Hand-over after visiting a builder of medium-voltage switchgear cubicles.

They need a feeder protection relay that mounts in the cubicle door, reads the line and earth currents, and closes a contact to trip the breaker. Their present unit is being discontinued. They and two sister firms would take 20,000 a year.

**Fitting**
- Doors are steel, 1.5 or 2 mm thick, with a 103 x 103 mm cut-out and no other holes. Nobody will drill more.
- Front no more than 130 mm square. No deeper than 120 mm behind the door's front face.
- Up to 800 g, because some doors carry a dozen.

**Electrical**
- Supply 24 to 60 V, AC or DC, from the station battery, at no more than 5 W. Cubicle air reaches 55 °C.
- Four current circuits (three lines, one earth), 1 or 5 A nominal at 50 Hz. They must still measure 100 A fully offset at X/R 10, and survive 500 A for 1 s.
- Four binary inputs, two trip contacts, two changeover signal contacts, RS485.
- 2.5 kV test voltage, 4 kV impulse.

**Wiring**
- Screw terminals to IEC 60999-1: 4 mm² for currents, 2.5 mm² for the rest, tightened to 0.4 N m with a 3.5 mm screwdriver. Wire pull is 60 N on 4 mm².

**Use**
- Front IP54, rear IP20.
- Settings are made at the front, with work gloves on and no more than 6 N, or through the USB mini-B leads that their crews carry.
- Their depot wants to change a faulty board, not scrap the unit.

**Cost**
- 90 euros for parts and labour.

**Our means**
We assemble and test boards, wind coils and mould plastics in house. Our regular suppliers do sheet metal, die casting, machining, extrusion, stamping, springs, plating, rubber, printed films, cable sets and electronic components.

---

**What the cubicle asks**

The cut-out fixes the body at about 101 mm square, 97 mm inside 2 mm walls. The hard cases are 500 A for a second through the current circuits, 0.4 N m on every terminal screw, a 60 N wire pull, and a sealed front held by a door that offers only a hole.

**Two cards, because one edge is too short**

The circuits need 28 poles, with one return shared by the four inputs, and I add six spares. Finger-safe screw clamps take 5 mm a pole for 2.5 mm² wire and 7.5 mm for 4 mm². That makes 26 x 5 + 8 x 7.5 = 190 mm, almost twice the inside width, so one card with all terminals on its rear edge is out. I use two cards edge-on to the door: power and outputs above (19 poles), currents and inputs below (15 poles). Each plugs into a front board through a 16-way connector. The cards slide out to the rear, as the depot wants, and a rib in each bay stops the wrong one.

**A plastic sleeve, open at both ends**

A folded steel sleeve 1 mm thick weighs 4 x 101 x 93.4 x 0.00785 = 296 g. A 2 mm PC-ABS one weighs about 87 g. With steel the relay would reach some 910 g and miss the limit, and the case would need earthing.

A closed tub would need one core 93 mm long, and 0.5° of draft would thicken its wall by 0.8 mm at the far end. In an open sleeve two cores meet near the middle, and the growth is 0.4 mm. A bezel and a rear cover snap into its windows. Snaps also serve the price aim: no screws or inserts join the shell.

The case has no vents. 3 W over 0.06 m² at 5 W/m²K is a 10 K rise; 3.8 W, while the bus also sends, gives 13 K.

**Holding on to a bare hole**

Corner screws would need drilled doors. Instead, two hardened steel clips push on from behind. Each has a pawl that drops into a seat in the case side, a tongue that enters a moat behind the bezel, and a bow that presses on the door. I estimate 55 to 80 N for the pair on doors of 1 to 2.5 mm.

That pull squeezes a sponge gasket standing 1 mm proud of its groove, 31% of its 3.2 mm height. With the body 1 mm too high or too low in the cut-out, the gasket's sides still lie 0.65 mm outside the hole's edge.

**500 A without solder**

The usual route is a board terminal, a track and a board-mounted transformer. A 10 mm track of 70 µm on both faces is 1.4 mm². It carries 357 A/mm² and heats by over 600 K in the second.

So the terminal blade itself runs on through the current transformer as its single primary turn. A copper bar, crimped at both ends, brings the current back to the next terminal. The path is 4 mm² throughout: 125 A/mm², or about 100 K in CuCr1Zr before its resistance rises. With that rise and a 68 °C start it ends near 200 °C, close under the solder's 217 °C. Brass would heat by nearly 300 K. The narrow contacts carry no fault current and stay brass.

**Current transformers**

Each has 2,000 turns on a 14 x 23 x 12 mm core of oriented steel. 100 A gives 50 mA. Through an estimated 63 ohm of winding and burden that is 3.15 V, or 0.14 T peak at 50 Hz in some 51 mm² of steel. Full offset at X/R 10 multiplies this by 11, to 1.5 T, under the 1.7 T I allow. This omits remanence: an uncut ring can keep over half its flux after a fault, then saturate in the next. A gapped or larger core must be worked out.

Their potted cups are 29.3 mm across at the rim. Four in line need 117 mm, so they stand in two staggered rows on the input card's inner face. The primaries end 29.3 mm from that face, and the cards are 58.4 mm apart.

**Terminals**

A steel cage rises as its screw turns and clamps the wire against the fixed blade. 0.4 N m on an M2.5 screw gives about 0.4 / (0.2 x 0.0025) = 800 N. With friction of 0.2 on two faces that holds 320 N, against the 60 N pull. A slippery thread, with 0.12 for the first 0.2, gives about 1300 N; whether the cage bears that is still to be worked out. A pluggable block would speed up exchange, but unplugging it could open a live current circuit.

The cage opens 3.6 mm. An apron beneath it closes the mouth as it rises, so a wire cannot slip under the cage. A lip with a 3.65 mm bore keeps the 4 mm screw head captive and passes the 3.5 mm screwdriver.

**Supply isolation**

A flyback converter isolates the logic. Its secondary is triple-insulated wire, and with the wire wrapped on them its pins stand 5.2 mm from the core.

**The front**

A 16 x 2 character display is enough for settings. A graphic colour panel costs more and adds nothing the brief asks for, so the price aim decides.

One polyester overlay seals display, lamps and seven keys. If it were stuck down to the edge of each key hole, 0.4 mm of movement across a 0.4 mm ring would stretch the film by 41%. I leave it free over each group of keys. The narrowest free strip is 2.5 mm, and the stretch there is 1.3%. A silicone cap on a strap plugs the USB well.

**Making 20,000 a year**

- Shell, keys, light guide, terminal housings, cups and bobbin are injection moulded. This asks for draft, even walls and snaps that the steel can reach: slides free the bezel's barbs, and side channels in the cover let its cavity reach the barbs there.
- Cages, contacts, return bars and clips are stamped. The narrow cages alone number 520,000 a year.
- Terminal screws are cold headed and rolled. Gasket and cap are moulded in rubber tools. Overlay and display pane are die cut.
- Coils are wound in house, and the boards are assembled there.

Bought: display, tactile switches, relays, chips, connectors, spacers and tapping screws.

**Order of assembly**

1. Start the screws in their cages, push these up into the housings, and press the contacts in from behind.
2. Wind and pot the current transformers; wind the flyback and glue its cores.
3. Fit the terminal rows to the cards. Lower the current transformers over their primaries, solder, and crimp the return bars.
4. Lay pane and overlay in the bezel and pull in the cap's anchor. Add the light guide, then screw in the front board with display and keys. Stick in the gasket.
5. Snap on the case, slide in both cards, and snap on the cover. Test and calibrate. The installer fits the clips.

**Check against the brief**

- Cut-out: met. The largest section that passes is 101.5 x 102.5 mm, over the cover's side pads, the upper terminals and the lower guard.
- Door thickness: the clips suit 1 to 2.5 mm; their force is to be tested.
- Front: met, 116.5 mm square of 130. Depth: met, 105 mm of 120.
- Mass: estimated at 700 g of 800; to be weighed with all electronics.
- Supply range and power: to be tested. I estimate 3.8 W with the bus sending.
- 55 °C air: to be tested.
- 100 A offset: open, the core must change. 500 A for 1 s: calculated above, to be tested, the crimps and soldered legs above all.
- Inputs, outputs and RS485: the 34 poles provide for them; the circuits aren't in the model yet, and are to be tested.
- Screwdriver: met. Torque and wire pull: to be tested.
- 2.5 kV and 4 kV: to be tested.
- Front IP54: to be tested. Rear IP20: met; the wire mouths are at most 5.5 mm high, against a 12.5 mm probe.
- Key force: estimated at 2 to 3 N, 4.6 N at worst tolerance; to be tested. Gloved use of 9 mm keys at 14 mm pitch is to be tried too.
- USB mini-B: the well takes plug grips up to 13.6 mm across; its socket is still to be drawn, and the crews' own leads are to be tested.
- Board exchange: met. Two barbs free the cover, and both cards slide out. The front board takes longer: four more barbs and seven screws.
- 90 euros: not costed, to be priced before release. The character display and the snapped, moulded shell serve it.

The trade-offs are mine. The clips' pull hangs permanently on four plastic barbs, about 20 N each, so creep needs a long test in the heat, and deeper barbs if they yield. The sponge may not compress fully at the low end of the clip force; it then needs a stiffer bow or a softer grade. Changing a unit means shorting the current circuits outside it and undoing every wire. The buyer must say whether the cubicles have links for that.

design.py (build123d, millimetres) builds the pieces and their assembly, and ends with product, the parts list, where each made piece names the folder of its shop programs. Its other words: bodies: what moves as one, the first standing still; joins: how the copies of a body hold; joints: a tree, each at 0 in the pose drawn; stops: copies that meet at the end of a range; couples: gears, screws, belts and cables; order: each copy with the way it comes from, and how far; show: about six seconds of the product at work; stands: false if it is held, hung or bolted down; mounted: what a wall, door or bench holds; in_place: wound, tied or threaded where it sits; limbs: a latch, tab or flap that bends as part of its piece; yearly: how many are made in a year; spec: the ratings, loads, sizes and flows of such a product; tools: tool points with their payload. Part 1 of 2:

FILE: design.py
"""Panel-mount feeder protection relay.

Shell and front pieces are drawn as the operator sees them, with z the depth from the rear face.
What stands on the two plug-in boards has z = 0 on its board, and y the depth from the rear face.
"""
from math import atan2, radians, tan

from build123d import *


WALL, DRAFT = 2, 0.5
BODY, BODY_R, INSIDE_R = 101, 2.3, 0.8
INSIDE = BODY - 2 * WALL
SEAM, PANEL, FLANGE_FRONT, FRONT = 11.6, 105, 113.3, 115.9  # depths from the rear face

# Rear cover
COVER_R = 5
WINDOW_W, WINDOW_H, WINDOW_Y, WINDOW_FLARE, NOTCH_W, NOTCH_Z = 95.8, 8.7, 38.45, 1.4, 96.2, 5.3
LABEL, LEGEND, LEGEND_Y, LABEL_DEEP = (93, 34), (97, 12), 26.1, 0.4
CHANNEL_W, CHANNEL_X, CHANNEL_TAPER = 21.8, 48.1, 5
PAD_W, PAD_L, PAD_Y, PAD_H = 22, 9.7, -24.5, 0.25
LUG_W, LUG_Y, LUG_L = 10, 22, 2.5
RIB, LEDGE_T, LEDGE_H, LEDGE_RAMP, PLAY = 1.2, 1.7, 4, (0.6, 2), 0.15
BARB, BARB_LAND, LATCH_PLAY = 0.8, 0.6, 0.25

# Case
REAR_SLOT_W, REAR_SLOT_Z = 20, (15.6, 18.6)
FRONT_SLOT_W, FRONT_SLOT_Y, FRONT_SLOT_Z = 13, (16.8, -20.2), (93.1, 97.6)
REAR_CATCH, FRONT_CATCH = REAR_SLOT_Z[0] + LATCH_PLAY, FRONT_SLOT_Z[1] - LATCH_PLAY
SEAT, SEAT_Y, SEAT_Z = (9.7, 8.2), -3, (74.3, 89.3)  # seats of the panel clips
SEAT_DEEP = 1
GUARD_W, GUARD_H, GUARD_Z, GUARD_LIP = 76.2, 1.2, (11.2, 22.2), 51.1
CORES_MEET = 58
GUIDE_W, GUIDE_T, GUIDE_X, GUIDE_Z, GUIDE_NOSE = 4, 1.8, 45.4, (22, 88), 3
CODING_X = 46.5  # a rib in one slot of each bay stops the wrong card

# Panel clips: the pair pulls 55 to 80 N on a panel of 1 to 2.5
CLIP_T, CLIP_R, CLIP_W, CLIP_OUT, CLIP_TIP = 0.8, 1.2, 16, 7.5, PANEL + 5.5
PAWL_W, PAWL_L, PAWL_SLIT, PAWL_ANGLE = 7, 7, 1.2, 7
BOW_ROOT, BOW_ANGLE, BOW_FREE, BOW_FOOT = 9.5, 40, 7, 3
PAWL_END = SEAT_Z[1] - SEAT[1] / 2
BOW_Z = (PAWL_END - 2, PANEL - 1 - CLIP_T / 2)

# Bezel and gasket
BEZEL, BEZEL_R, BEZEL_DRAFT, PLATE = 116.5, 0.6, 3, 100.3
MID = BEZEL / 2
MOAT, GROOVE_IN, GROOVE_OUT, GROOVE_R = 103.4, 106.2, 112.6, 6
WEB_T, WEB_PITCH, CORING = 0.9, 26.6, 1
HOOK_T, HOOK_BARB = 1.2, 0.7
POCKETS, POCKET_WALL = 113.4, 1.1
GASKET_W, GASKET_PROUD = 3.1, 1
GASKET_H = 3.2  # closed-cell foam, squeezed by a third when the rim lands on the panel
OVERLAY, OVERLAY_R, OVERLAY_T, FACE_IN = 96, 1.5, 0.15, 113.7

# Front controls
USB_AT, ANCHOR_UP = (-33, -37.8), 16.4
ANCHOR_AT = (USB_AT[0], USB_AT[1] + ANCHOR_UP)
CAP_D, CAP_T, ANCHOR_D, ANCHOR_T, STRAP_W = 16, 1.8, 5.5, 0.8, 3.2
STRAP_CROWN, CAP_SWING = (13.6, 2.4), 180
WELL_D, WELL_FLOOR, USB_OPENING, STEM_D = 13.8, 109, (9, 5.4), 3  # USB mini-B
CAP_SQUEEZE = 0.1  # a side, on skirt and stem
SKIRT_H, TAB_R, NAIL_GAP, ANCHOR_BARB, PULL_TAIL = 3, 2, 0.8, (3.9, 2), (1.6, 7.5)
OVERLAY_HOLES = [(WELL_D + 0.6, USB_AT), (STEM_D + 0.8, ANCHOR_AT)]
LCD_Y, LCD_BOARD, LCD_HOLES = 26, (80, 36), (75, 31)  # 1602 module
LCD_FRAME, LCD_VIEW, LCD_H, LCD_PIN_1 = (71.3, 24.3), (64.5, 16), 7.6, (-32, 15.5)
PANE, PANE_T, PANE_R, PANE_SEAT = (68.5, 20), 1, 1, 0.5
KEY_D, KEY_T, KEY_PITCH, KEY_X, KEY_Y = 9, 1.6, 14, 24, -24
KEY_GAP, RELIEF_D, RELIEF_DEEP, LAND = 0.15, 24, 0.5, 3  # the overlay flexes over each group of keys
KEYS = [(KEY_X + i * KEY_PITCH, KEY_Y + j * KEY_PITCH)
        for i, j in [(0, 0), (0, 1), (0, -1), (-1, 0), (1, 0), (-3, 1), (-3, 0)]]
SWITCH_W, SWITCH_BODY, SWITCH_H, BUTTON_D, KEY_TRAVEL = 6, 3.5, 9.5, 3.5, 0.25
SWITCH_LEGS = (8, 4.5)
LAMP_D, LAMP_PITCH, LAMP_COUNT = 3, 10, 8
LAMPS = [((i - (LAMP_COUNT - 1) / 2) * LAMP_PITCH, 0) for i in range(LAMP_COUNT)]
POST_D, PILOT_D, SCREW_HOLE, SPACER_H, SPACER_HOLE = 4.6, 1.75, 2.5, 3, 3.2
LCD_POSTS = [(i * LCD_HOLES[0] / 2, LCD_Y + j * LCD_HOLES[1] / 2) for i in (-1, 1) for j in (-1, 1)]
BOARD_POSTS = [(40, -41), (-19, -41), (0, -18)]

# Boards and their connectors
PCB, CARD_W, CARD_Y, FRONT_BOARD = 1.6, 95.6, 29.2, 92
GRID, WAYS, POST, SOCKET_H, TAIL, PIN_HOLE = 2.54, 8, 0.64, 8.5, 3, 1  # 2.54 mm headers
LCD_Z = FACE_IN - PANE_SEAT - 0.3 - LCD_H
BOARD_TOP = LCD_Z - PCB - SPACER_H
KEY_TOP = FRONT - OVERLAY_T - KEY_GAP - BOARD_TOP - SWITCH_H
CARD_END = BOARD_TOP - PCB - SOCKET_H
HEADER_Y, SOCKET_Y = CARD_END - 1.5 - 1.5 * GRID, CARD_Y + PCB + GRID
LCD_PINS = [(LCD_PIN_1[0] + i * GRID, LCD_Y + LCD_PIN_1[1]) for i in range(16)]

# Terminals: IEC 60999-1 rising clamps, 2.5 mm2 narrow and 4 mm2 wide
PITCH = {"narrow": 5, "wide": 7.5}
BLOCK_H, BLOCK_FACE, BLOCK_CREST, SCREW_Y = 20, 2.1, 5.7, 8.3
BLOCK_BROW, BLOCK_STEP, BLOCK_BACK, RAIL_BACK, RAIL_H = 12.2, 17.4, 12.2, 13.4, 3.6
MOUTH_W, MOUTH_H = {"narrow": 4, "wide": 5}, {"narrow": 5.5, "wide": 4.7}
FUNNEL_W, FUNNEL_H, SILL = {"narrow": 2.8, "wide": 4.9}, 4.6, 5.3
THROAT_W, OPENING = {"narrow": 2.6, "wide": 4.4}, 3.6
THROAT_H = OPENING + 0.3  # its roof lies above the blade's underside, so the wire is clamped between metal
CAGE_L, CAGE_T, CAGE_R = 5, {"narrow": 0.7, "wide": 1}, {"narrow": 0.35, "wide": 0.5}  # for 1300 N on the wire
CORNER, LAP_GAP = {"narrow": 0, "wide": 0.1}, 0.02  # the blade meets the cage's round corners this much early
APRON = 3.4  # shuts the mouth under a risen cage
BLADE_W, BLADE_T, BLADE_R, BLADE_GRIP, POINT = {"narrow": 2, "wide": 4}, 1, 1, 0.1, 0.3
LEG_W, LEG_HOLE, LEG_SLOT = 1, 1.7, (4.9, 1.6)
BLADE_TIP, BLADE_Z, LEG_Y = SCREW_Y - CAGE_L / 2, SILL + OPENING, RAIL_BACK + BLADE_R + BLADE_T / 2
BLADE_TOP, RUN_OUT = BLADE_Z + BLADE_T, 0.25  # an open cage can sink this much further
ROOF = {kind: BLADE_TOP + RUN_OUT + CORNER[kind] for kind in PITCH}
ROOF_TOP = {kind: ROOF[kind] + 2 * CAGE_T[kind] + LAP_GAP for kind in PITCH}
HEAD_D, SLOT_W, SLOT_ANGLE, ACCESS_D = 4, 0.7, 45, 3.9
THREAD, LEAD, NECK_D, THREADED, SHANK, HEAD_H, SLOT_DEEP = 2.5, 0.45, 2.2, 6.1, 6.6, 1.6, 0.8  # M2.5
LIP_D, LIP_Z = 3.65, BLADE_TOP + SHANK + HEAD_H + 0.3  # passes an ISO 2380-1 blade of 0.6 x 3.5

# Current transformers, 1 : 2000, on the input board's inner face; a fully offset 100 A at X/R 10 stays under 1.7 T
CORE_ID, CORE_OD, CORE_H, CORE_COAT = 14, 23, 12, 0.2  # the coat at its thickest
WOUND_ID, WOUND_OD, WOUND_H, WOUND_R = 7.8, 26.2, 16.6, 2
CUP_D, CUP_H, CUP_WALL, CHIMNEY, PIN_RIB = 28.6, 18.8, 1, 5.6, (6, 2.4)
PIN_D, PIN_L, CT_PIN_L, LEAD_D = 0.8, 7.5, TAIL + CUP_H + 2.5, 0.4
CT_PIN_Y = 14.8
CT_PINS, CORE_Z = [(-1.5, CT_PIN_Y), (1.5, CT_PIN_Y)], CUP_WALL + WOUND_H / 2
CT_ROWS, RETURN_Y = (60.5, 34), 18
BAR_Z, BAR_LAP, BAR_KNEE = CUP_H + 3.5, 7, 3.5  # 4 mm2 of copper all the way, for 500 A over 1 s
BARREL_H, BARREL_SEAM = 5, 0.4

# Flyback transformer, 60 : 12; the bobbin takes an E 16/8/5 core at the limits of IEC 63093-8
E_W, E_L, E_T, E_WINDOW, E_GAP = 16, 8, 4.5, (5.9, 11.6), 0.1
BORE, TUBE, CHEEK, CHEEK_T, COIL_L, COIL_Z = 4.9, 6.7, 10.9, 0.9, 9.2, 7.5
PRIMARY, BARRIER, SECONDARY = 8.1, 8.7, 10.3  # sizes over each layer
# The secondary is triple-insulated wire, stripped only at its pins, which stand over 5 from core and primary
FOOT_H, FLYBACK_PINS, FLYBACK_AT = 2, (28, 4), (-5, 71)

ON = (Align.CENTER, Align.CENTER, Align.MIN)
UNDER = (Align.CENTER, Align.CENTER, Align.MAX)
CUT = Mode.SUBTRACT


def row(kinds):
    """Centre and kind of each pole of a centred terminal row."""
    widths = [PITCH[kind] for kind in kinds]
    return [(sum(widths[:i]) + (widths[i] - sum(widths)) / 2, kind) for i, kind in enumerate(kinds)]


ROW_A = row(["narrow"] * 19)
ROW_C = row(["narrow"] * 3 + ["wide"] * 8 + ["narrow"] * 4)[::-1]  # its board hangs upside down
CT_AT = [(x, CT_ROWS[i % 2]) for i, (x, _) in enumerate(ROW_C[4:12:2])]
# Where each contact passes its board: the first of a wide pair goes on through its CT, the second is the return
LEGS_A, LEGS_C = ([(x, LEG_Y, LEG_HOLE) if kind == "narrow" else (x, dict(CT_AT).get(x, RETURN_Y), LEG_SLOT) for x, kind in poles]
                  for poles in (ROW_A, ROW_C))


def rects(w, h, z, at=((0, 0),), r=0):
    with BuildSketch(Plane.XY.offset(z)) as sketch:
        with Locations(*at):
            RectangleRounded(w, h, r) if r else Rectangle(w, h)
    return sketch.sketch


def discs(d, z, at=((0, 0),)):
    with BuildSketch(Plane.XY.offset(z)) as sketch:
        with Locations(*at):
            Circle(d / 2)
    return sketch.sketch


def profile(plane, *points):
    with BuildSketch(plane) as sketch:
        with BuildLine():
            Polyline(*points, close=True)
        make_face()
    return sketch.sketch


def strip(plane, points, t, r):
    """Section of a bent strip along its middle line."""
    with BuildSketch(plane) as sketch:
        with BuildLine():
            FilletPolyline(*points, radius=r + t / 2)
        trace(line_width=t)
    return sketch.sketch


def band(inner, outer, z, inner_r=None):
    """A square ring whose corners are concentric with the gasket groove's."""
    with BuildSketch(Plane.XY.offset(z)) as sketch:
        RectangleRounded(outer, outer, GROOVE_R + (outer - GROOVE_OUT) / 2)
        RectangleRounded(inner, inner, inner_r or GROOVE_R + (inner - GROOVE_OUT) / 2, mode=CUT)
    return sketch.sketch


def tongue(points, width, taper=DRAFT):
    """A side profile (x, z) of that width at its first point, narrowing away from there."""
    root = points[0][1]
    way = 1 if max(z for _, z in points) > root else -1
    with BuildPart() as part:
        extrude(profile(Plane.XZ, *points), width / 2, both=True)
        draft(part.faces().filter_by(Axis.Y), Plane.XY.offset(root), way * taper)
    return part.part


def cover_channel(top):
    """The room outside a cover tongue, from the rear face to that depth."""
    return tongue([(CHANNEL_X, 0), (BODY, 0), (BODY, top), (CHANNEL_X + top / 100, top)], CHANNEL_W, CHANNEL_TAPER)


def cover_tub(size, floor, end_r, side_r):
    with BuildPart() as tub:
        extrude(rects(size, size, floor), SEAM - floor)
        draft(tub.faces().filter_by(Axis.Z, reverse=True), Plane.XY.offset(SEAM), -DRAFT)
        fillet(tub.edges().group_by(Axis.Z)[0].filter_by(Axis.X), end_r)
        sides = tub.faces().sort_by(Axis.X)
        fillet([e for e in sides[0].edges() + sides[-1].edges() if e.center().Z < SEAM - 1], side_r)
    return tub.part


def make_rear_cover():
    fit, catch, tip = INSIDE / 2 - PLAY, REAR_CATCH, REAR_SLOT_Z[1] - 0.1
    with BuildPart() as cover:
        add(cover_tub(BODY, 0, COVER_R, BODY_R))
        extrude(rects(BODY + 2 * PAD_H, PAD_W, SEAM, [(0, PAD_Y)]), -PAD_L, taper=DRAFT)
        add(cover_tub(INSIDE, WALL, COVER_R - WALL, 0.5), mode=CUT)
        extrude(rects(*LABEL, 0), LABEL_DEEP, mode=CUT)
        extrude(rects(*LEGEND, 0, [(0, LEGEND_Y), (0, -LEGEND_Y)]), LABEL_DEEP, mode=CUT)
        for s in (-1, 1):
            at = [(0, s * WINDOW_Y)]  # wire window and screwdriver notch
            loft([rects(WINDOW_W + 0.1, WINDOW_H + 2 * WINDOW_FLARE, 0, at), rects(WINDOW_W, WINDOW_H, WALL, at)], mode=CUT)
            extrude(rects(NOTCH_W, 4 * WALL, SEAM, [(0, s * BODY / 2)]), NOTCH_Z - SEAM, taper=DRAFT, mode=CUT)
        face, crest = CARD_Y - 0.05, WALL + LEDGE_H  # a ramped ledge picks up each board's edge
        ledge = tongue([(face, WALL), (face - 0.05, crest - LEDGE_RAMP[1]), (face - LEDGE_RAMP[0], crest),
                        (face - LEDGE_T, crest), (face - LEDGE_T - 0.05, WALL)], 2 * GUIDE_X)
        with PolarLocations(0, 2, 90):
            add(ledge)
        hook = tongue([(CHANNEL_X, 0), (CHANNEL_X + catch / 100, catch), (INSIDE / 2 + BARB, catch),
                       (INSIDE / 2 + BARB, catch + BARB_LAND), (CHANNEL_X, tip), (CHANNEL_X - 1, tip),
                       (CHANNEL_X - 1.4, 0)], CHANNEL_W, CHANNEL_TAPER)
        lug = tongue([(fit - RIB, WALL), (fit + 0.5, WALL), (fit + 0.5, SEAM), (fit, SEAM),
                      (fit - 0.1, SEAM + LUG_L), (fit - 1, SEAM + LUG_L)], LUG_W)
        channel = cover_channel(SEAM)
        with PolarLocations(0, 2):
            add(channel, mode=CUT)
            add(hook)
            with Locations((0, LUG_Y), (0, -LUG_Y)):
                add(lug)
    return cover.part


def case_hollow(end):
    """The inside of the case from one end to where its two cores meet."""
    with BuildPart() as hollow:
        extrude(rects(INSIDE, INSIDE, end, r=INSIDE_R), CORES_MEET - end, taper=DRAFT)
        if end == SEAM:  # the guard is cored out, and the cover's barbs have a lead-in
            extrude(rects(GUARD_W - 2 * WALL, 2 * GUARD_H, SEAM, [(0, -INSIDE / 2)]), GUARD_Z[1] - SEAM - WALL, taper=1)
            loft([rects(INSIDE + 1.8, REAR_SLOT_W, SEAM), rects(INSIDE - 0.2, REAR_SLOT_W - 0.1, SEAM + WALL)])
    return hollow.part


def card_guide():
    with BuildPart() as guide:
        for end in GUIDE_Z:
            extrude(rects(GUIDE_W, GUIDE_T, CORES_MEET), end - CORES_MEET, taper=DRAFT)
        extrude(guide.faces().sort_by(Axis.Z)[0], GUIDE_NOSE, taper=6)  # lead-in
    return guide.part


def make_case():
    with BuildPart() as case:
        with Locations((0, -BODY / 2, GUARD_Z[0])):
            Box(GUARD_W, 2 * GUARD_H, GUARD_Z[1] - GUARD_Z[0], align=ON)
        fillet(case.edges().group_by(Axis.Y)[0], 0.7)
        Box(BODY, 2 * GUARD_LIP, SEAM, align=ON, mode=CUT)  # its lip overhangs the CT terminals
        extrude(rects(BODY, BODY, SEAM, r=BODY_R), PANEL - SEAM)
        add([case_hollow(SEAM), case_hollow(PANEL)], mode=CUT)
        bays = [j * (CARD_Y + PCB / 2) for j in (-1, 1)]
        guides = [(i * (GUIDE_X + GUIDE_W / 2), y + k * (PCB / 2 + PLAY + GUIDE_T / 2)) for i in (-1, 1) for y in bays for k in (-1, 1)]
        guide = card_guide()
        with Locations(*guides):
            add(guide)
        extrude(rects(3, PCB + GUIDE_T, CORES_MEET, [(-CODING_X - 1.5, y) for y in bays]), GUIDE_Z[1] - CORES_MEET, taper=DRAFT)
        extrude(rects(BEZEL, REAR_SLOT_W, REAR_SLOT_Z[0]), REAR_SLOT_Z[1] - REAR_SLOT_Z[0], mode=CUT)
        extrude(rects(BEZEL, FRONT_SLOT_W, FRONT_SLOT_Z[0], [(0, y) for y in FRONT_SLOT_Y]),
                FRONT_SLOT_Z[1] - FRONT_SLOT_Z[0], mode=CUT)
        with BuildSketch(Plane.YZ.offset(BODY / 2), Plane.YZ.offset(-BODY / 2)):
            with Locations(*[(SEAT_Y, z) for z in SEAT_Z]):
                Rectangle(*SEAT)
        extrude(amount=SEAT_DEEP, both=True, mode=CUT)
    return case.part


def clip_lines():
    """Middle lines of a panel clip's back and pawl (x, z), and of its bow (y, z)."""
    x, knee = CLIP_T / 2, BOW_ROOT + (BOW_Z[1] - BOW_Z[0]) / tan(radians(BOW_ANGLE))
    arm = [(BOW_ROOT, BOW_Z[0]), (knee, BOW_Z[1]), (knee + BOW_FOOT, BOW_Z[1])]
    return ([(x, CLIP_TIP), (x, BOW_Z[0]), (CLIP_OUT, BOW_Z[0])],
            [(x, CLIP_TIP), (x, PAWL_END + PAWL_L), (x - PAWL_L * tan(radians(PAWL_ANGLE)), PAWL_END + 0.05)],
            [(-y, z) for y, z in arm[::-1]] + arm)


def make_panel_clip():  # its tongue passes the cut-out into the bezel's moat, its pawl drops into the front seat
    back, pawl, bow = clip_lines()
    with BuildPart() as clip:
        extrude(strip(Plane.XZ, back, CLIP_T, CLIP_R), CLIP_W / 2, both=True)
        extrude(rects(2 * (CLIP_T + CLIP_R), PAWL_W + 2 * PAWL_SLIT, 0), PAWL_END + PAWL_L + PAWL_SLIT, mode=CUT)
        extrude(strip(Plane.XZ, pawl, CLIP_T, CLIP_R), PAWL_W / 2, both=True)
        extrude(strip(Plane.YZ.offset(CLIP_OUT), bow, CLIP_T, CLIP_R), CLIP_OUT - CLIP_T - CLIP_R, dir=(-1, 0, 0))
    return clip.part


def key_relief():
    """Where the overlay is not stuck down; a sealing land stays along its edge and round its holes."""
    with BuildSketch(Plane.XY.offset(FRONT - OVERLAY_T)) as relief:
        with Locations(*KEYS):
            Circle(RELIEF_D / 2)
        with Locations((0, KEY_Y)):
            Rectangle(OVERLAY - 2 * LAND, 3 * KEY_PITCH, mode=Mode.INTERSECT)
        for d, at in OVERLAY_HOLES:
            with Locations(at):
                Circle(d / 2 + LAND, mode=CUT)
    return relief.sketch


def make_bezel():
    seat, floor, rim = PANEL + GASKET_H - GASKET_PROUD, FLANGE_FRONT - WALL, GROOVE_OUT - 0.1
    fit, catch, tip = INSIDE / 2 - PLAY, FRONT_CATCH, FRONT_SLOT_Z[0] + 0.1
    with BuildPart() as bezel:
        extrude(rects(BEZEL, BEZEL, PANEL, r=BEZEL_R), FLANGE_FRONT - PANEL, taper=BEZEL_DRAFT)
        extrude(rects(PLATE, PLATE, FLANGE_FRONT, r=BODY_R), FRONT - FLANGE_FRONT, taper=1)
        extrude(rects(OVERLAY + 0.4, OVERLAY + 0.4, FRONT, r=OVERLAY_R + 0.2), -OVERLAY_T, mode=CUT)
        # Ribbed back: a moat, and the gasket groove, solid under the sealing line and cored out along its rim
        extrude(band(BODY, MOAT, PANEL, BODY_R), floor - PANEL, taper=DRAFT, mode=CUT)
        extrude(band(GROOVE_IN, GROOVE_OUT, PANEL), seat - PANEL, taper=DRAFT, mode=CUT)
        extrude(band(rim - 2 * CORING, rim, seat), floor - seat, taper=DRAFT, mode=CUT)
        webs = [(i - 1.5) * WEB_PITCH for i in range(4)]
        extrude(rects(WEB_T, POCKETS, seat, [(x, 0) for x in webs]), floor - seat, taper=-DRAFT)
        extrude(rects(POCKETS, WEB_T, seat, [(0, y) for y in webs]), floor - seat, taper=-DRAFT)
        with BuildSketch(Plane.XY.offset(PANEL)) as corners:
            Rectangle(POCKETS, POCKETS)
            RectangleRounded(GROOVE_OUT + 2 * POCKET_WALL, GROOVE_OUT + 2 * POCKET_WALL, GROOVE_R + POCKET_WALL, mode=CUT)
            fillet(corners.vertices(), 0.15)
        extrude(amount=seat - PANEL, mode=CUT)
        extrude(rects(INSIDE, INSIDE, PANEL, r=INSIDE_R), FACE_IN - PANEL, taper=1, mode=CUT)
        # Four hooks and two lips enter the case
        back, barb = fit - HOOK_T, INSIDE / 2 + HOOK_BARB
        root = [(back - 0.1, FACE_IN), (fit + 0.5, FACE_IN), (fit + 0.5, PANEL), (fit, PANEL)]
        hook = tongue([*root, (fit, catch), (barb, catch), (barb, catch - BARB_LAND), (fit - 0.1, tip), (back + 0.1, tip)],
                      FRONT_SLOT_W - 0.6)
        lip = tongue([*root, (fit - 0.1, PANEL - LUG_L), (back + 0.05, PANEL - LUG_L)], 2 * WEB_PITCH)
        with Locations(*[(0, y) for y in FRONT_SLOT_Y]), PolarLocations(0, 2):
            add(hook)
        with PolarLocations(0, 2, 90):
            add(lip)
        # Posts, USB well and openings
        for posts, z in ((LCD_POSTS, LCD_Z), (BOARD_POSTS, BOARD_TOP)):
            with Locations(*[(x, y, z) for x, y in posts]):
                Cone(POST_D / 2, POST_D / 2 + 0.12, FACE_IN - z, align=ON)
            extrude(discs(PILOT_D, z, posts), FACE_IN - z, taper=DRAFT, mode=CUT)
        with Locations((*USB_AT, WELL_FLOOR - RIB)):
            Cone(WELL_D / 2 + RIB, WELL_D / 2 + RIB + 0.1, FACE_IN - WELL_FLOOR + RIB, align=ON)
        with Locations((*USB_AT, WELL_FLOOR)):
            Cone(WELL_D / 2 - 0.1, WELL_D / 2, FRONT - WELL_FLOOR, align=ON, mode=CUT)
            Box(*USB_OPENING, RIB, align=UNDER, mode=CUT)
        extrude(rects(*LCD_FRAME, FACE_IN, [(0, LCD_Y)], r=1), -PANE_SEAT)
        extrude(rects(*LCD_VIEW, LCD_Z, [(0, LCD_Y)], r=1), FRONT - LCD_Z, mode=CUT)
        extrude(rects(PANE[0] + 0.4, PANE[1] + 0.4, FRONT - OVERLAY_T, [(0, LCD_Y)], r=PANE_R), -PANE_T, mode=CUT)
        extrude(key_relief(), -RELIEF_DEEP, mode=CUT)
        for d, at in ((KEY_D + 0.8, KEYS), (LAMP_D + 0.4, LAMPS), (STEM_D, [ANCHOR_AT])):
            extrude(discs(d, FACE_IN, at), FRONT - FACE_IN, mode=CUT)
    return bezel.part


def make_gasket():
    with BuildPart() as gasket:
        extrude(band(GROOVE_IN + 0.1, GROOVE_IN + 0.1 + 2 * GASKET_W, 0), GASKET_H)
        fillet(gasket.edges().group_by(Axis.Z)[0], 1.3)
    return gasket.part


def make_overlay():
    with BuildPart() as overlay:
        extrude(rects(OVERLAY, OVERLAY, 0, r=OVERLAY_R), OVERLAY_T)
        for d, at in OVERLAY_HOLES:
            extrude(discs(d, 0, [at]), OVERLAY_T, mode=CUT)
    return overlay.part


def make_display_pane():  # backs the overlay in front of the display
    with BuildPart() as pane:
        extrude(rects(*PANE, 0, r=PANE_R), PANE_T)
    return pane.part


def strap_arch(rise):
    """Side outline of the cap's strap: its underside, or with rise = 1 its back."""
    crown = (STRAP_CROWN[0], STRAP_CROWN[1] + rise)
    foot, end = (CAP_D / 2 + 0.4 - 1.7 * rise, 0), (ANCHOR_UP - 0.2 + rise, 0.3)
    with BuildSketch(Plane.YZ) as arch:
        with BuildLine():
            TangentArc(crown, foot, tangent=(-1, 0))
            TangentArc(crown, end, tangent=(1, 0))
            Polyline(end, (end[0], 0), foot)
        make_face()
    return arch.sketch


def nail_room():
    """The gap under the cap's lift tab."""
    with BuildPart() as room:
        extrude(rects(CAP_D, CAP_D, 0, [(CAP_D / 2 + 1, -CAP_D / 2 - 1)]), NAIL_GAP)
        Hole(CAP_D / 2)
    return room.part


def make_usb_cap():
    with BuildPart() as cap:
        extrude(strap_arch(1), STRAP_W / 2, both=True)
        extrude(strap_arch(0), STRAP_W / 2, both=True, mode=CUT)
        with BuildPart() as lid:
            with BuildSketch() as outline:
                Circle(CAP_D / 2)
                Rectangle(CAP_D / 2, CAP_D / 2, align=(Align.MIN, Align.MAX))  # lift tab
                fillet(outline.vertices().sort_by_distance((CAP_D, -CAP_D))[0], TAB_R)
            extrude(amount=CAP_T)
            fillet(lid.edges().group_by(Axis.Z)[-1], 0.4)
            add(nail_room(), mode=CUT)
        with BuildPart() as skirt:
            Cylinder(WELL_D / 2 + CAP_SQUEEZE, SKIRT_H, align=UNDER)
            chamfer(skirt.edges().sort_by(Axis.Z)[0], 0.6)
            Cylinder(WELL_D / 2 - 1.1, SKIRT_H, align=UNDER, mode=CUT)
        with Locations((0, ANCHOR_UP)):
            Cylinder(ANCHOR_D / 2, ANCHOR_T, align=ON)
            Cylinder(STEM_D / 2 + CAP_SQUEEZE, FRONT - FACE_IN, align=UNDER)
        with Locations((0, ANCHOR_UP, FACE_IN - FRONT)):  # the barb is drawn through the bezel by its tail
            Cone(PULL_TAIL[0] / 2, ANCHOR_BARB[0] / 2, ANCHOR_BARB[1], align=UNDER)
            Cylinder(PULL_TAIL[0] / 2, PULL_TAIL[1], align=UNDER)
    return cap.part


def make_key():
    under, r, bore = KEY_TOP - KEY_T, KEY_D / 2, BUTTON_D / 2 + 0.1
    with BuildPart() as key:
        revolve(profile(Plane.XZ, (0, KEY_TOP), (r - 0.05, KEY_TOP), (r, under), (bore + 1.1, under), (bore + 1, -2.5),
                        (bore, -2.5), (bore, 0), (bore - 0.55, 0), (bore - 0.6, under), (0, under)), Axis.Z)
        with PolarLocations(bore + 0.2, 3):
            Cylinder(0.4, 2, align=UNDER)  # crush ribs grip the switch's stem
    return key.part


def make_light_guide():
    with BuildPart() as guide:
        extrude(rects((LAMP_COUNT - 1) * LAMP_PITCH + 5, 5, -WALL, r=1), WALL, taper=1)
        extrude(discs(LAMP_D, 0, LAMPS), FRONT - OVERLAY_T - KEY_GAP - FACE_IN)
        with Locations(*[(x, y, -WALL) for x, y in LAMPS]):
            Cone(LAMP_D / 2 - 0.2, LAMP_D / 2, FACE_IN - BOARD_TOP - WALL - 1.6, align=UNDER)
        with Locations((0, 0, -WALL)), GridLocations((LAMP_COUNT - 2) * LAMP_PITCH, 0, 2, 1):
            Cone(0.9, 1.1, FACE_IN - BOARD_TOP - WALL - 0.2, align=UNDER)  # feet, which the board traps
    return guide.part


def apron_face(kind):
    """From a cage's middle to the front of its apron."""
    return CAGE_L / 2 + CAGE_R[kind] + CAGE_T[kind]


def terminal_pocket(kind):
    """Room for one cage, its apron and its screw's head, open to the board."""
    at, reach = [(0, SCREW_Y)], apron_face(kind) + 0.3
    with BuildPart() as pocket:
        extrude(rects(THROAT_W[kind] + 2 * CAGE_T[kind] + 0.4, CAGE_L + 0.4, 0, at), ROOF_TOP[kind] + OPENING + 0.4, taper=DRAFT)
        extrude(rects(THROAT_W[kind] + 0.4, reach, 0, [(0, SCREW_Y - reach / 2)]), SILL + THROAT_H + 0.2, taper=DRAFT)
        extrude(discs(HEAD_D + 0.22, LIP_Z - 3, at), 3, taper=DRAFT)
    return pocket.part


def blade_slot(kind):
    """Grips a contact behind its cage; the mouth is flared."""
    w, h = BLADE_W[kind] - BLADE_GRIP, BLADE_T - 0.04
    with BuildPart() as slot:
        for y, flare in ((SCREW_Y, 0), (RAIL_BACK - POINT, 0), (RAIL_BACK, POINT)):
            with BuildSketch(Plane.XZ.offset(-y)), Locations((0, BLADE_Z + BLADE_T / 2)):
                Rectangle(w + flare, h + flare)
        loft(ruled=True)
    return slot.part


def terminal_housing(poles):
    low, high = (BLADE_Z + (BLADE_T + s * RAIL_H) / 2 for s in (-1, 1))
    rail = [(BLOCK_BACK, low - 0.1), (RAIL_BACK, low), (RAIL_BACK, high), (BLOCK_BACK, high + 0.1)]  # bears the screwdriver's push
    with BuildPart() as housing:
        extrude(profile(Plane.YZ, (BLOCK_FACE, 0), (BLOCK_BACK, 0), *rail, (BLOCK_BACK, BLOCK_STEP), (SEAM - 0.1, BLOCK_STEP + 0.1),
                        (SEAM - 0.1, BLOCK_H), (BLOCK_CREST, BLOCK_H), (BLOCK_CREST - 0.1, BLOCK_STEP + 0.1),
                        (BLOCK_CREST - 1, BLOCK_STEP), (BLOCK_FACE, BLOCK_BROW)), CARD_W / 2, both=True)
        draft(housing.faces().filter_by(Axis.X), Plane.XY, DRAFT)
        for kind in sorted({kind for _, kind in poles}):
            with BuildPart(mode=Mode.PRIVATE) as pole:
                add(terminal_pocket(kind))
                for y, w, h in ((BLOCK_FACE, MOUTH_W[kind], MOUTH_H[kind]), (BLOCK_FACE + 1.2, FUNNEL_W[kind], FUNNEL_H),
                                (SCREW_Y - apron_face(kind) - 0.2, THROAT_W[kind], THROAT_H)):
                    sill = SILL - (SCREW_Y - y) / 80
                    with BuildSketch(Plane.XZ.offset(-y)), Locations((0, sill + h / 2)):
                        Rectangle(w, h)
                loft(ruled=True)  # wire funnel
                add(blade_slot(kind))
                with Locations((0, SCREW_Y, LIP_Z)):
                    Cone(LIP_D / 2, ACCESS_D / 2, BLOCK_H - LIP_Z, align=ON)  # the lip keeps the screw captive
            with Locations(*[(x, 0) for x, k in poles if k == kind]):
                add(pole.part, mode=CUT)
    return housing.part


def make_terminal_housing_a():
    return terminal_housing(ROW_A)


def make_terminal_housing_c():
    return terminal_housing(ROW_C)


def cage_lines(kind):
    """Middle lines of a cage's band (x, z), whose ends lap to form the roof, and of its apron (y, z)."""
    t, inside = CAGE_T[kind], THROAT_W[kind] / 2
    side, floor, under, over = inside + t / 2, SILL - CORNER[kind] - t / 2, ROOF[kind] + t / 2, ROOF_TOP[kind] - t / 2
    return ([(inside - CAGE_R[kind], under), (-side, under), (-side, floor), (side, floor), (side, over), (-inside - t, over)],
            [(0, floor), (-apron_face(kind) + t / 2, floor), (-apron_face(kind) + t / 2, SILL - APRON)])


def make_cage(kind="narrow"):
    (band, apron), t, r = cage_lines(kind), CAGE_T[kind], CAGE_R[kind]
    with BuildPart() as cage:
        extrude(strip(Plane.XZ, band, t, r), CAGE_L / 2, both=True)
        extrude(strip(Plane.YZ, apron, t, r), THROAT_W[kind] / 2 - r, both=True)
        extrude(discs(THREAD, BLADE_Z), ROOF_TOP[kind] - BLADE_Z, mode=CUT)
    return cage.part


def make_wide_cage():
    return make_cage("wide")


def contact_line(kind, leg_y):
    """Middle line of a contact (y, z); a wide one's leg runs on past the top of the CTs."""
    z = BLADE_Z + BLADE_T / 2
    return [(BLADE_TIP, z), (leg_y, z), (leg_y, -TAIL if kind == "narrow" else -PCB - BAR_Z - BAR_LAP)]


def make_contact(kind="narrow", leg_y=LEG_Y):
    with BuildPart() as contact:
        extrude(strip(Plane.YZ, contact_line(kind, leg_y), BLADE_T, BLADE_R), BLADE_W[kind] / 2, both=True)
        if kind == "narrow":
            extrude(rects(2, 2, 0, [(s * (LEG_W / 2 + 1), leg_y) for s in (-1, 1)]), -TAIL, mode=CUT)
        edges = contact.edges()
        chamfer(edges.group_by(Axis.Y)[0].filter_by(Axis.Z) + edges.group_by(Axis.Z)[0].filter_by(Axis.Y), POINT)
    return contact.part


def make_wide_contact():
    return make_contact("wide", RETURN_Y)


def make_primary_loop():  # terminal contact and CT primary in one piece
    return make_contact("wide", CT_ROWS[1])


def make_long_primary_loop():
    return make_contact("wide", CT_ROWS[0])


def bar_line(ct_y):
    """Middle line of a return bar (y, z): its ends are turned up along the two legs."""
    near, far = RETURN_Y + BLADE_T - ct_y, -BLADE_T
    return [(near, BAR_Z + BAR_LAP), (near, BAR_Z), (far, BAR_Z), (far, BAR_Z + BAR_LAP)]


def bar_outline(ct_y, run_on):
    """A return bar from above (x, y): it steps one pole aside, and runs on straight at both ends."""
    near, far, half, step = RETURN_Y - ct_y + BAR_KNEE, -BAR_KNEE, BLADE_W["wide"] / 2, PITCH["wide"]
    mitre = half * tan(atan2(step, far - near) / 2)
    middle = [(step, near - run_on, 0), (step, near, mitre), (0, far, mitre), (0, far + run_on, 0)]
    return [(x + side * half, y + side * shift) for side in (1, -1) for x, y, shift in middle[::side]]


def barrel():
    """Section of two ears, crimped round a leg."""
    with BuildSketch() as ears:
        SlotCenterToCenter(BLADE_W["wide"], 3 * BLADE_T)
        SlotCenterToCenter(BLADE_W["wide"], BLADE_T, mode=CUT)
        Rectangle(BARREL_SEAM, 2 * BLADE_T, align=(Align.CENTER, Align.MIN), mode=CUT)
    return ears.sketch


def make_return_bar(ct_y=CT_ROWS[1], ears=None):
    with BuildPart() as bar:
        extrude(strip(Plane.YZ, bar_line(ct_y), BLADE_T, BLADE_R), CUP_D, both=True)
        extrude(profile(Plane.XY, *bar_outline(ct_y, BAR_LAP)), 2 * BAR_Z, both=True, mode=Mode.INTERSECT)
        with BuildSketch(Plane.XY.offset(BAR_Z + BAR_LAP)), Locations(Pos(), Pos(PITCH["wide"], RETURN_Y - ct_y) * Rot(0, 0, 180)):
            add(ears or barrel())
        extrude(amount=-BARREL_H)
    return bar.part


def make_long_return_bar():
    return make_return_bar(CT_ROWS[0])


def make_terminal_screw():
    with BuildPart() as screw:
        Cylinder(THREAD / 2, THREADED, align=ON)
        Cylinder(NECK_D / 2, SHANK, align=ON)
        extrude(discs(HEAD_D, SHANK), HEAD_H)
        fillet(screw.edges().filter_by(GeomType.CIRCLE).group_by(Axis.Z)[-2], 0.2)
        fillet(screw.edges().group_by(Axis.Z)[-1], 0.1)
        with Locations((0, 0, SHANK + HEAD_H)):
            Box(HEAD_D, SLOT_W, SLOT_DEEP, align=UNDER, mode=CUT)
    return screw.part


def cup_room(inset, z, top):
    """The CT cup's drafted ring round its chimney, set in by that much."""
    with BuildPart() as room:
        extrude(discs(CUP_D - 2 * inset, z), top - z, taper=-1)
        extrude(discs(CHIMNEY + 2 * inset, z), top - z, taper=1, mode=CUT)
    return room.part


def make_ct_cup():  # its pins stand out over the rim, where the winding's ends are wrapped and soldered
    with BuildPart() as cup:
        add(cup_room(0, 0, CUP_H))
        extrude(rects(*PIN_RIB, CUP_H, [(0, CT_PIN_Y)]), -CUP_H, taper=DRAFT)
        add(cup_room(CUP_WALL, CUP_WALL, CUP_H), mode=CUT)
        extrude(discs(PIN_D, 0, CT_PINS), CUP_H, mode=CUT)
    return cup.part


def ring(inner, outer, height, r):
    with BuildPart() as part:
        with BuildSketch(Plane.XZ), Locations(((inner + outer) / 4, CORE_Z)):
            add(rects((outer - inner) / 2, height, 0, r=r))
        revolve(axis=Axis.Z)
    return part.part


def make_ct_core(coat=0):  # deburred and epoxy coated before winding
    return ring(CORE_ID - 2 * coat, CORE_OD + 2 * coat, CORE_H + 2 * coat, coat)


def coil_lead(length):
    """A winding's end: it runs along x from a wrap round its pin."""
    with BuildPart() as lead:
        Box(length, LEAD_D, LEAD_D, align=(Align.MIN, Align.CENTER, Align.CENTER))
        Cylinder(PIN_D / 2 + LEAD_D, LEAD_D)
        Hole(PIN_D / 2)
    return lead.part


def winding_room():
    reach, wrap = CT_PIN_Y - CORE_OD / 2, CUP_H + 1.5
    lead = coil_lead(reach)
    with BuildPart() as room:
        add(ring(WOUND_ID, WOUND_OD, WOUND_H, WOUND_R))
        extrude(rects(1, 4, CORE_Z, [(0, CORE_OD / 2)]), 2, mode=CUT)  # gap between start and finish
        extrude(rects(LEAD_D, LEAD_D, wrap + LEAD_D / 2, [(x, y - reach) for x, y in CT_PINS]), -4)
        with Locations(*[Pos(x, y, wrap) * Rot(0, 0, -90) for x, y in CT_PINS]):
            add(lead)
    return room.part


def make_ct_winding():
    with BuildPart() as winding:
        add(winding_room())
        add(make_ct_core(CORE_COAT), mode=CUT)
    return winding.part


def make_ct_potting():
    with BuildPart() as potting:
        add(cup_room(CUP_WALL, CUP_WALL, CUP_H - 0.2))
        add([winding_room(), make_ct_core(CORE_COAT)], mode=CUT)
    return potting.part


def make_coil_pin(length=PIN_L):
    with BuildPart() as pin:
        extrude(discs(PIN_D, -TAIL), length)
    return pin.part


def make_ct_pin():
    return make_coil_pin(CT_PIN_L)


def coil_block(size, length):
    """A length of the bobbin's rounded square section, along x."""
    with BuildPart() as block:
        with BuildSketch(Plane.YZ), Locations((0, COIL_Z)):
            RectangleRounded(size, size, 0.8 + (size - TUBE) / 2)
        extrude(amount=length / 2, both=True)
    return block.part


def make_bobbin():
    length = COIL_L + 2 * CHEEK_T
    with BuildPart() as bobbin:
        extrude(rects(length + 0.2, CHEEK + 0.2, 0), COIL_Z + CHEEK / 2, taper=DRAFT)
        extrude(rects(FLYBACK_PINS[0] + 3, CHEEK + 0.2, 0), FOOT_H, taper=DRAFT)
        extrude(rects(COIL_L, E_W, COIL_Z), COIL_Z, both=True, taper=-DRAFT, mode=CUT)
        extrude(rects(E_W, FLYBACK_PINS[1] + 1, FOOT_H), COIL_Z - TUBE / 2 - FOOT_H, mode=CUT)  # lead windows
        add(coil_block(TUBE, COIL_L + 0.2))
        with BuildSketch(Plane.YZ), Locations((0, COIL_Z)):
            Rectangle(BORE, BORE)
        extrude(amount=E_L, both=True, taper=-DRAFT, mode=CUT)
        with GridLocations(*FLYBACK_PINS, 2, 2):
            Hole(PIN_D / 2)
    return bobbin.part


def coil_layer(inner, outer, side=0):
    """A layer on the bobbin, with two leads to the pins on that side."""
    lead = coil_lead((FLYBACK_PINS[0] - COIL_L) / 2)
    with BuildPart() as layer:
        add(coil_block(outer, COIL_L))
        add(coil_block(inner, COIL_L), mode=CUT)
        if side:
            with Locations(Pos(side * FLYBACK_PINS[0] / 2, 0, COIL_Z - (inner + outer) / 4) * Rot(0, 0, 90 + 90 * side)):
                with GridLocations(0, FLYBACK_PINS[1], 1, 2):
                    add(lead)
    return layer.part


def make_primary_winding():
    return coil_layer(TUBE, PRIMARY, -1)


def make_barrier():
    return coil_layer(PRIMARY, BARRIER)


def make_secondary_winding():  # triple-insulated wire: reinforced insulation without margins
    return coil_layer(BARRIER, SECONDARY, 1)


def make_ferrite_core():
    with BuildPart() as core:
        with BuildSketch(Plane.XY.offset(COIL_Z - E_T / 2)):
            Rectangle(E_L, E_W, align=(Align.MIN, Align.CENTER))
            Rectangle(*E_WINDOW, align=(Align.MIN, Align.CENTER), mode=CUT)
            with Locations((E_GAP, 0)):
                Rectangle(E_L - E_GAP, E_T, align=(Align.MIN, Align.CENTER))
        extrude(amount=E_T)
    return core.part


def card(legs, coded_side):
    """Outline of a plug-in board, stepped back for its bay's coding rib, with the holes of its terminals and header."""
    with BuildSketch() as outline:
        with Locations((0, BLOCK_FACE)):
            Rectangle(CARD_W, CARD_END - BLOCK_FACE, align=(Align.CENTER, Align.MIN))
        with Locations((coded_side * CARD_W / 2, CORES_MEET - 1)):
            Rectangle(CARD_W - 2 * CODING_X + 0.6, CARD_END, align=(Align.CENTER, Align.MIN), mode=CUT)
        fillet(outline.vertices(), 0.7)
        for x, y, hole in legs:
            with Locations((x, y)):
                SlotOverall(*hole, mode=CUT) if hole == LEG_SLOT else Circle(hole / 2, mode=CUT)
        with Locations((0, HEADER_Y)), GridLocations(GRID, GRID, WAYS, 2):
            Circle(PIN_HOLE / 2, mode=CUT)
    return outline.sketch


def make_power_board():
    with BuildPart() as board:
        extrude(card(LEGS_A, 1), PCB)
        with Locations(FLYBACK_AT), GridLocations(*FLYBACK_PINS, 2, 2):
            Hole(PIN_HOLE / 2)
    return board.part


def make_input_board():
    with BuildPart() as board:
        extrude(card(LEGS_C, -1), PCB)
        with Locations(*CT_AT), Locations(*CT_PINS):
            Hole(PIN_HOLE / 2)
    return board.part


def make_front_board():
    with BuildPart() as board:
        extrude(rects(FRONT_BOARD, FRONT_BOARD, 0, r=1), PCB)
        for d, at in ((SPACER_HOLE, LCD_POSTS), (SCREW_HOLE, BOARD_POSTS), (PIN_HOLE, LCD_PINS)):
            extrude(discs(d, 0, at), PCB, mode=CUT)
        with Locations((0, SOCKET_Y), (0, -SOCKET_Y)), GridLocations(GRID, GRID, WAYS, 2):
            Hole(PIN_HOLE / 2)
    return board.part


# Bought parts


def make_card_header():
    with BuildPart() as header:
        for side, rise in ((1, GRID / 2), (-1, 1.5 * GRID)):
            y = HEADER_Y + side * GRID / 2
            with GridLocations(GRID, 0, WAYS, 1):
                with Locations((0, y, -TAIL)):
                    Box(POST, POST, TAIL + rise + POST / 2, align=ON)
                with Locations((0, y, rise)):
                    Box(POST, CARD_END + 6 - y, POST, align=(Align.CENTER, Align.MIN, Align.CENTER))
        with Locations((0, CARD_END - GRID / 2)):
            Box(WAYS * GRID, GRID, 2 * GRID, align=ON)
    return header.part


def make_card_socket():
    with BuildPart() as socket:
        Box(WAYS * GRID, 5, SOCKET_H, align=UNDER)
        with GridLocations(GRID, GRID, WAYS, 2):
            Box(POST, POST, TAIL, align=ON)
            with Locations((0, 0, -SOCKET_H)):
                Box(POST - 0.02, POST - 0.02, 6.5, align=ON, mode=CUT)
    return socket.part


def make_display_header():
    with BuildPart() as header:
        extrude(rects(GRID, GRID, 0, LCD_PINS), GRID)
        extrude(rects(POST, POST, -TAIL, LCD_PINS), TAIL + GRID + 6)
    return header.part


def make_display():
    with BuildPart() as display:
        with Locations((0, LCD_Y)):
            Box(*LCD_BOARD, PCB, align=UNDER)
            Box(*LCD_FRAME, LCD_H, align=ON)
            Box(*LCD_VIEW, LCD_H, align=ON, mode=CUT)
        with Locations((0, LCD_Y - 2, -PCB)), GridLocations(32, 0, 2, 1):
            Cone(6.5, 8, 2, align=UNDER)
        extrude(discs(SCREW_HOLE, 0, LCD_POSTS), -PCB, mode=CUT)
        extrude(discs(PIN_HOLE, 0, LCD_PINS), -PCB, mode=CUT)
    return display.part


def make_display_screen():
    with BuildPart() as screen:
        extrude(rects(*LCD_VIEW, 0, [(0, LCD_Y)]), LCD_H - 0.5)
        with Locations((0, LCD_Y, LCD_H - 0.5)), GridLocations(3.55, 5.95, 16, 2):
            Box(2.95, 5.55, 0.5)
    return screen.part


def make_switch():
    with BuildPart() as switch:
        Box(SWITCH_W, SWITCH_W, SWITCH_BODY, align=ON)
        with GridLocations(0, SWITCH_LEGS[1], 1, 2):
            Box(SWITCH_LEGS[0] + 1, 0.7, 0.3, align=ON)
        extrude(discs(BUTTON_D + 0.2, SWITCH_BODY), -0.8 - KEY_TRAVEL, mode=CUT)
    return switch.part

def make_switch_button():
    with BuildPart() as button:
        extrude(discs(BUTTON_D, SWITCH_H), SWITCH_BODY - 0.8 - SWITCH_H)
    return button.part


def make_spacer():
    with BuildPart() as spacer:
        Cylinder(2.5, SPACER_H, align=ON)
        Cylinder(SPACER_HOLE / 2 - 0.05, PCB - 0.2, align=UNDER)  # its collar sits in the front board
        Hole(1.15)
    return spacer.part


def make_tapping_screw(length):
    with BuildPart() as screw:
        revolve(profile(Plane.XZ, (0, -length), (0.2, -length), (1.1, 1.8 - length), (1.1, 0),
                        (2.1, 0), (2.1, 1.1), (1.4, 1.8), (0, 1.8)), Axis.Z)
    return screw.part


FACING = Plane((0, 0, MID), x_dir=(-1, 0, 0), z_dir=(0, 1, 0)).location
ON_FRONT_BOARD = FACING * Pos(0, 0, BOARD_TOP)
UPPER = Pos(0, 0, MID + CARD_Y + PCB)
LOWER = Pos(0, 0, MID - CARD_Y - PCB) * Rot(0, 180, 0)
FLYBACK = UPPER * Pos(*FLYBACK_AT)
CTS = [LOWER * Pos(*at, -PCB) * Rot(0, 180, 0) for at in CT_AT]
POLES = {f"{letter}{i + 1}": (board * Pos(x, 0), kind)
         for letter, board, poles in (("A", UPPER, ROW_A), ("C", LOWER, ROW_C)) for i, (x, kind) in enumerate(poles)}
NARROW, WIDE = ({name: at for name, (at, kind) in POLES.items() if kind == k} for k in ("narrow", "wide"))

if __name__ == "__main__":
    cage, wide_cage, contact, wide_contact = make_cage(), make_wide_cage(), make_contact(), make_wide_contact()
    screw, pin, ct_pin, ferrite = make_terminal_screw(), make_coil_pin(), make_ct_pin(), make_ferrite_core()
    loop, long_loop, bar, long_bar = make_primary_loop(), make_long_primary_loop(), make_return_bar(), make_long_return_bar()
    cup, core, winding, potting = make_ct_cup(), make_ct_core(), make_ct_winding(), make_ct_potting()
    key, switch, button, spacer = make_key(), make_switch(), make_switch_button(), make_spacer()
    header, socket, clip = make_card_header(), make_card_socket(), make_panel_clip()
    long_screw, short_screw = make_tapping_screw(13), make_tapping_screw(9.5)
    assembly = Compound(children=[
        FACING * make_bezel(),  # Bezel-1
        FACING * make_case(),  # Case-1
        FACING * make_rear_cover(),  # Rear cover-1
        FACING * Pos(0, 0, PANEL - GASKET_PROUD) * make_gasket(),  # Gasket-1
        FACING * Pos(0, 0, FRONT - OVERLAY_T) * make_overlay(),  # Overlay-1
        FACING * Pos(0, LCD_Y, FRONT - OVERLAY_T - PANE_T) * make_display_pane(),  # Display pane-1
        *[FACING * Pos(0, SEAT_Y) * at * clip for at in PolarLocations(BODY / 2, 2)],  # Panel clip
        FACING * Pos(*USB_AT, FRONT) * make_usb_cap(),  # USB cap-1
        FACING * Pos(0, 0, FACE_IN) * make_light_guide(),  # Light guide-1
        FACING * Pos(0, 0, LCD_Z) * make_display(),  # Display-1
        FACING * Pos(0, 0, LCD_Z) * make_display_screen(),  # Display screen-1
        ON_FRONT_BOARD * Pos(0, 0, -PCB) * make_front_board(),  # Front board-1
        ON_FRONT_BOARD * make_display_header(),  # Display header-1
        *[ON_FRONT_BOARD * Pos(0, y, -PCB) * socket for y in (SOCKET_Y, -SOCKET_Y)],  # Card socket
        *[ON_FRONT_BOARD * Pos(*at) * spacer for at in LCD_POSTS],  # Spacer
        *[ON_FRONT_BOARD * Pos(*at, -PCB) * Rot(180, 0, 0) * long_screw for at in LCD_POSTS],  # Display screw
        *[ON_FRONT_BOARD * Pos(*at, -PCB) * Rot(180, 0, 0) * short_screw for at in BOARD_POSTS],  # Board screw
        *[ON_FRONT_BOARD * Pos(*at) * switch for at in KEYS],  # Switch
        *[ON_FRONT_BOARD * Pos(*at) * button for at in KEYS],  # Switch button
        *[ON_FRONT_BOARD * Pos(*at, SWITCH_H) * key for at in KEYS],  # Key
        UPPER * Pos(0, 0, -PCB) * make_power_board(),  # Power board-1
        LOWER * Pos(0, 0, -PCB) * make_input_board(),  # Input board-1
        *[board * header for board in (UPPER, LOWER)],  # Card header
        UPPER * make_terminal_housing_a(),  # Terminal housing A-1
        LOWER * make_terminal_housing_c(),  # Terminal housing C-1
        *[at * Pos(0, SCREW_Y) * cage for at in NARROW.values()],  # Cage
        *[at * Pos(0, SCREW_Y) * wide_cage for at in WIDE.values()],  # Wide cage
        *[at * contact for at in NARROW.values()],  # Contact
        *[at * wide_contact for at in [*WIDE.values()][1::2]],  # Wide contact
        *[at * Pos(0, SCREW_Y, BLADE_TOP) * Rot(0, 0, SLOT_ANGLE) * screw for at, _ in POLES.values()],  # Terminal screw
        *[at * cup for at in CTS],  # CT cup
        *[at * core for at in CTS],  # CT core
        *[at * winding for at in CTS],  # CT winding
        *[at * potting for at in CTS],  # CT potting
        *[at * long_loop for at in [*WIDE.values()][::4]],  # Long primary loop
        *[at * loop for at in [*WIDE.values()][2::4]],  # Primary loop
        *[at * long_bar for at in CTS[::2]],  # Long return bar
        *[at * bar for at in CTS[1::2]],  # Return bar
        *[at * Pos(*p) * ct_pin for at in CTS for p in CT_PINS],  # CT pin
        *[FLYBACK * at * pin for at in GridLocations(*FLYBACK_PINS, 2, 2)],  # Coil pin
        FLYBACK * make_bobbin(),  # Bobbin-1
        FLYBACK * make_primary_winding(),  # Primary winding-1
        FLYBACK * make_barrier(),  # Barrier-1
        FLYBACK * make_secondary_winding(),  # Secondary winding-1
        *[FLYBACK * Pos(0, 0, (E_T - BORE) / 2) * Rot(0, 0, turn) * ferrite for turn in (0, 180)],  # Ferrite core
    ])


def copies(piece, last, first=1):
    return [f"{piece}-{n}" for n in range(first, last + 1)]


def put(what, way, travel):
    return {"put": what, "from": way, "travel": travel}


UP, DOWN, AHEAD, BEHIND = [0, 0, 1], [0, 0, -1], [0, 1, 0], [0, -1, 0]
OUTWARD, INWARD = {"A": UP, "C": DOWN}, {"A": DOWN, "C": UP}
BOARD_OF = {"A": "Power board-1", "C": "Input board-1"}
CAGE_OF = dict(zip([*NARROW, *WIDE], copies("Cage", len(NARROW)) + copies("Wide cage", len(WIDE))))
SCREW_OF = dict(zip(POLES, copies("Terminal screw", len(POLES))))
LOOP_OF, BAR_OF = (dict(enumerate([f"{name}-{n}" for n in (1, 2) for name in (f"Long {piece.lower()}", piece)], 1))
                   for piece in ("Primary loop", "Return bar"))
SHUT = OPENING / LEAD * 360  # screw angle from open to shut
KEY_NUMBERS, CT_NUMBERS = range(1, len(KEYS) + 1), range(1, len(CTS) + 1)
CONTACT_OF = dict(zip([*NARROW, *WIDE], copies("Contact", len(NARROW))
                      + [copy for n in CT_NUMBERS for copy in (LOOP_OF[n], f"Wide contact-{n}")]))
GREY = "#504f55 plastic"
LCD = "backlit 16 x 2 LCD display, 80 x 36, 5 V 0.15 W"
TACT = "tactile switch 6 x 6 x 9.5, surface mount, 1.6 N"
MADE = {
    "Bezel": ("PC-ABS V0", "#424147 plastic"), "Case": ("PC-ABS V0", GREY), "Rear cover": ("PC-ABS V0", GREY),
    "Gasket": ("foam", "#3c3b41 rubber"),  # closed-cell EPDM sponge
    "Overlay": ("PET", "clear"),  # printed opaque on its back except at display and lamps
    "Display pane": ("PC", "clear"), "Panel clip": ("steel C45", "blackened steel"),
    "USB cap": ("silicone", "black rubber"), "Light guide": ("PC", "clear"), "Key": ("PC-ABS V0", "light grey plastic"),
    "Front board": ("FR4", "green"), "Power board": ("FR4", "green"), "Input board": ("FR4", "green"),
    "Terminal housing A": ("PA6 V0", "#72aa5c plastic"), "Terminal housing C": ("PA6 V0", "#72aa5c plastic"),
    "Cage": ("steel DC01", "nickel"), "Wide cage": ("steel DC01", "nickel"),
    "Contact": ("brass C260", "tin"), "Wide contact": ("copper CuCr1Zr", "tin"),
    "Terminal screw": ("bolt steel 23MnB4", "zinc steel"),
    "CT cup": ("PBT-GF30 V0", "black plastic"), "CT core": ("grain-oriented electrical steel", "steel"),
    "CT winding": ("copper winding", "copper"), "CT potting": ("cast polyurethane", "black plastic"),
    "Primary loop": ("copper CuCr1Zr", "tin"), "Long primary loop": ("copper CuCr1Zr", "tin"),
    "Return bar": ("copper ETP", "tin"), "Long return bar": ("copper ETP", "tin"),
    "Coil pin": ("phosphor bronze", "tin"), "CT pin": ("phosphor bronze", "tin"),
    "Bobbin": ("PBT-GF30 V0", "black plastic"), "Ferrite core": ("ceramic ferrite MnZn", "dark grey"),
    "Primary winding": ("copper winding", "copper"), "Secondary winding": ("copper winding", "copper"),
    "Barrier": ("insulation winding", "yellow plastic"),
}
TAPPED = {kind: {"threads": [{"male": False, "d": THREAD, "pitch": LEAD, "from": [0, 0, ROOF_TOP[kind]], "to": [0, 0, ROOF[kind]]}]}
          for kind in PITCH}
ROLLED = {"threads": [{"male": True, "d": THREAD, "pitch": LEAD, "from": [0, 0, 0], "to": [0, 0, THREADED]}]}
MORE = {"Cage": TAPPED["narrow"], "Wide cage": TAPPED["wide"], "Terminal screw": ROLLED, "Barrier": {"flexible": True},
        "Return bar": {"set": True}, "Long return bar": {"set": True}}
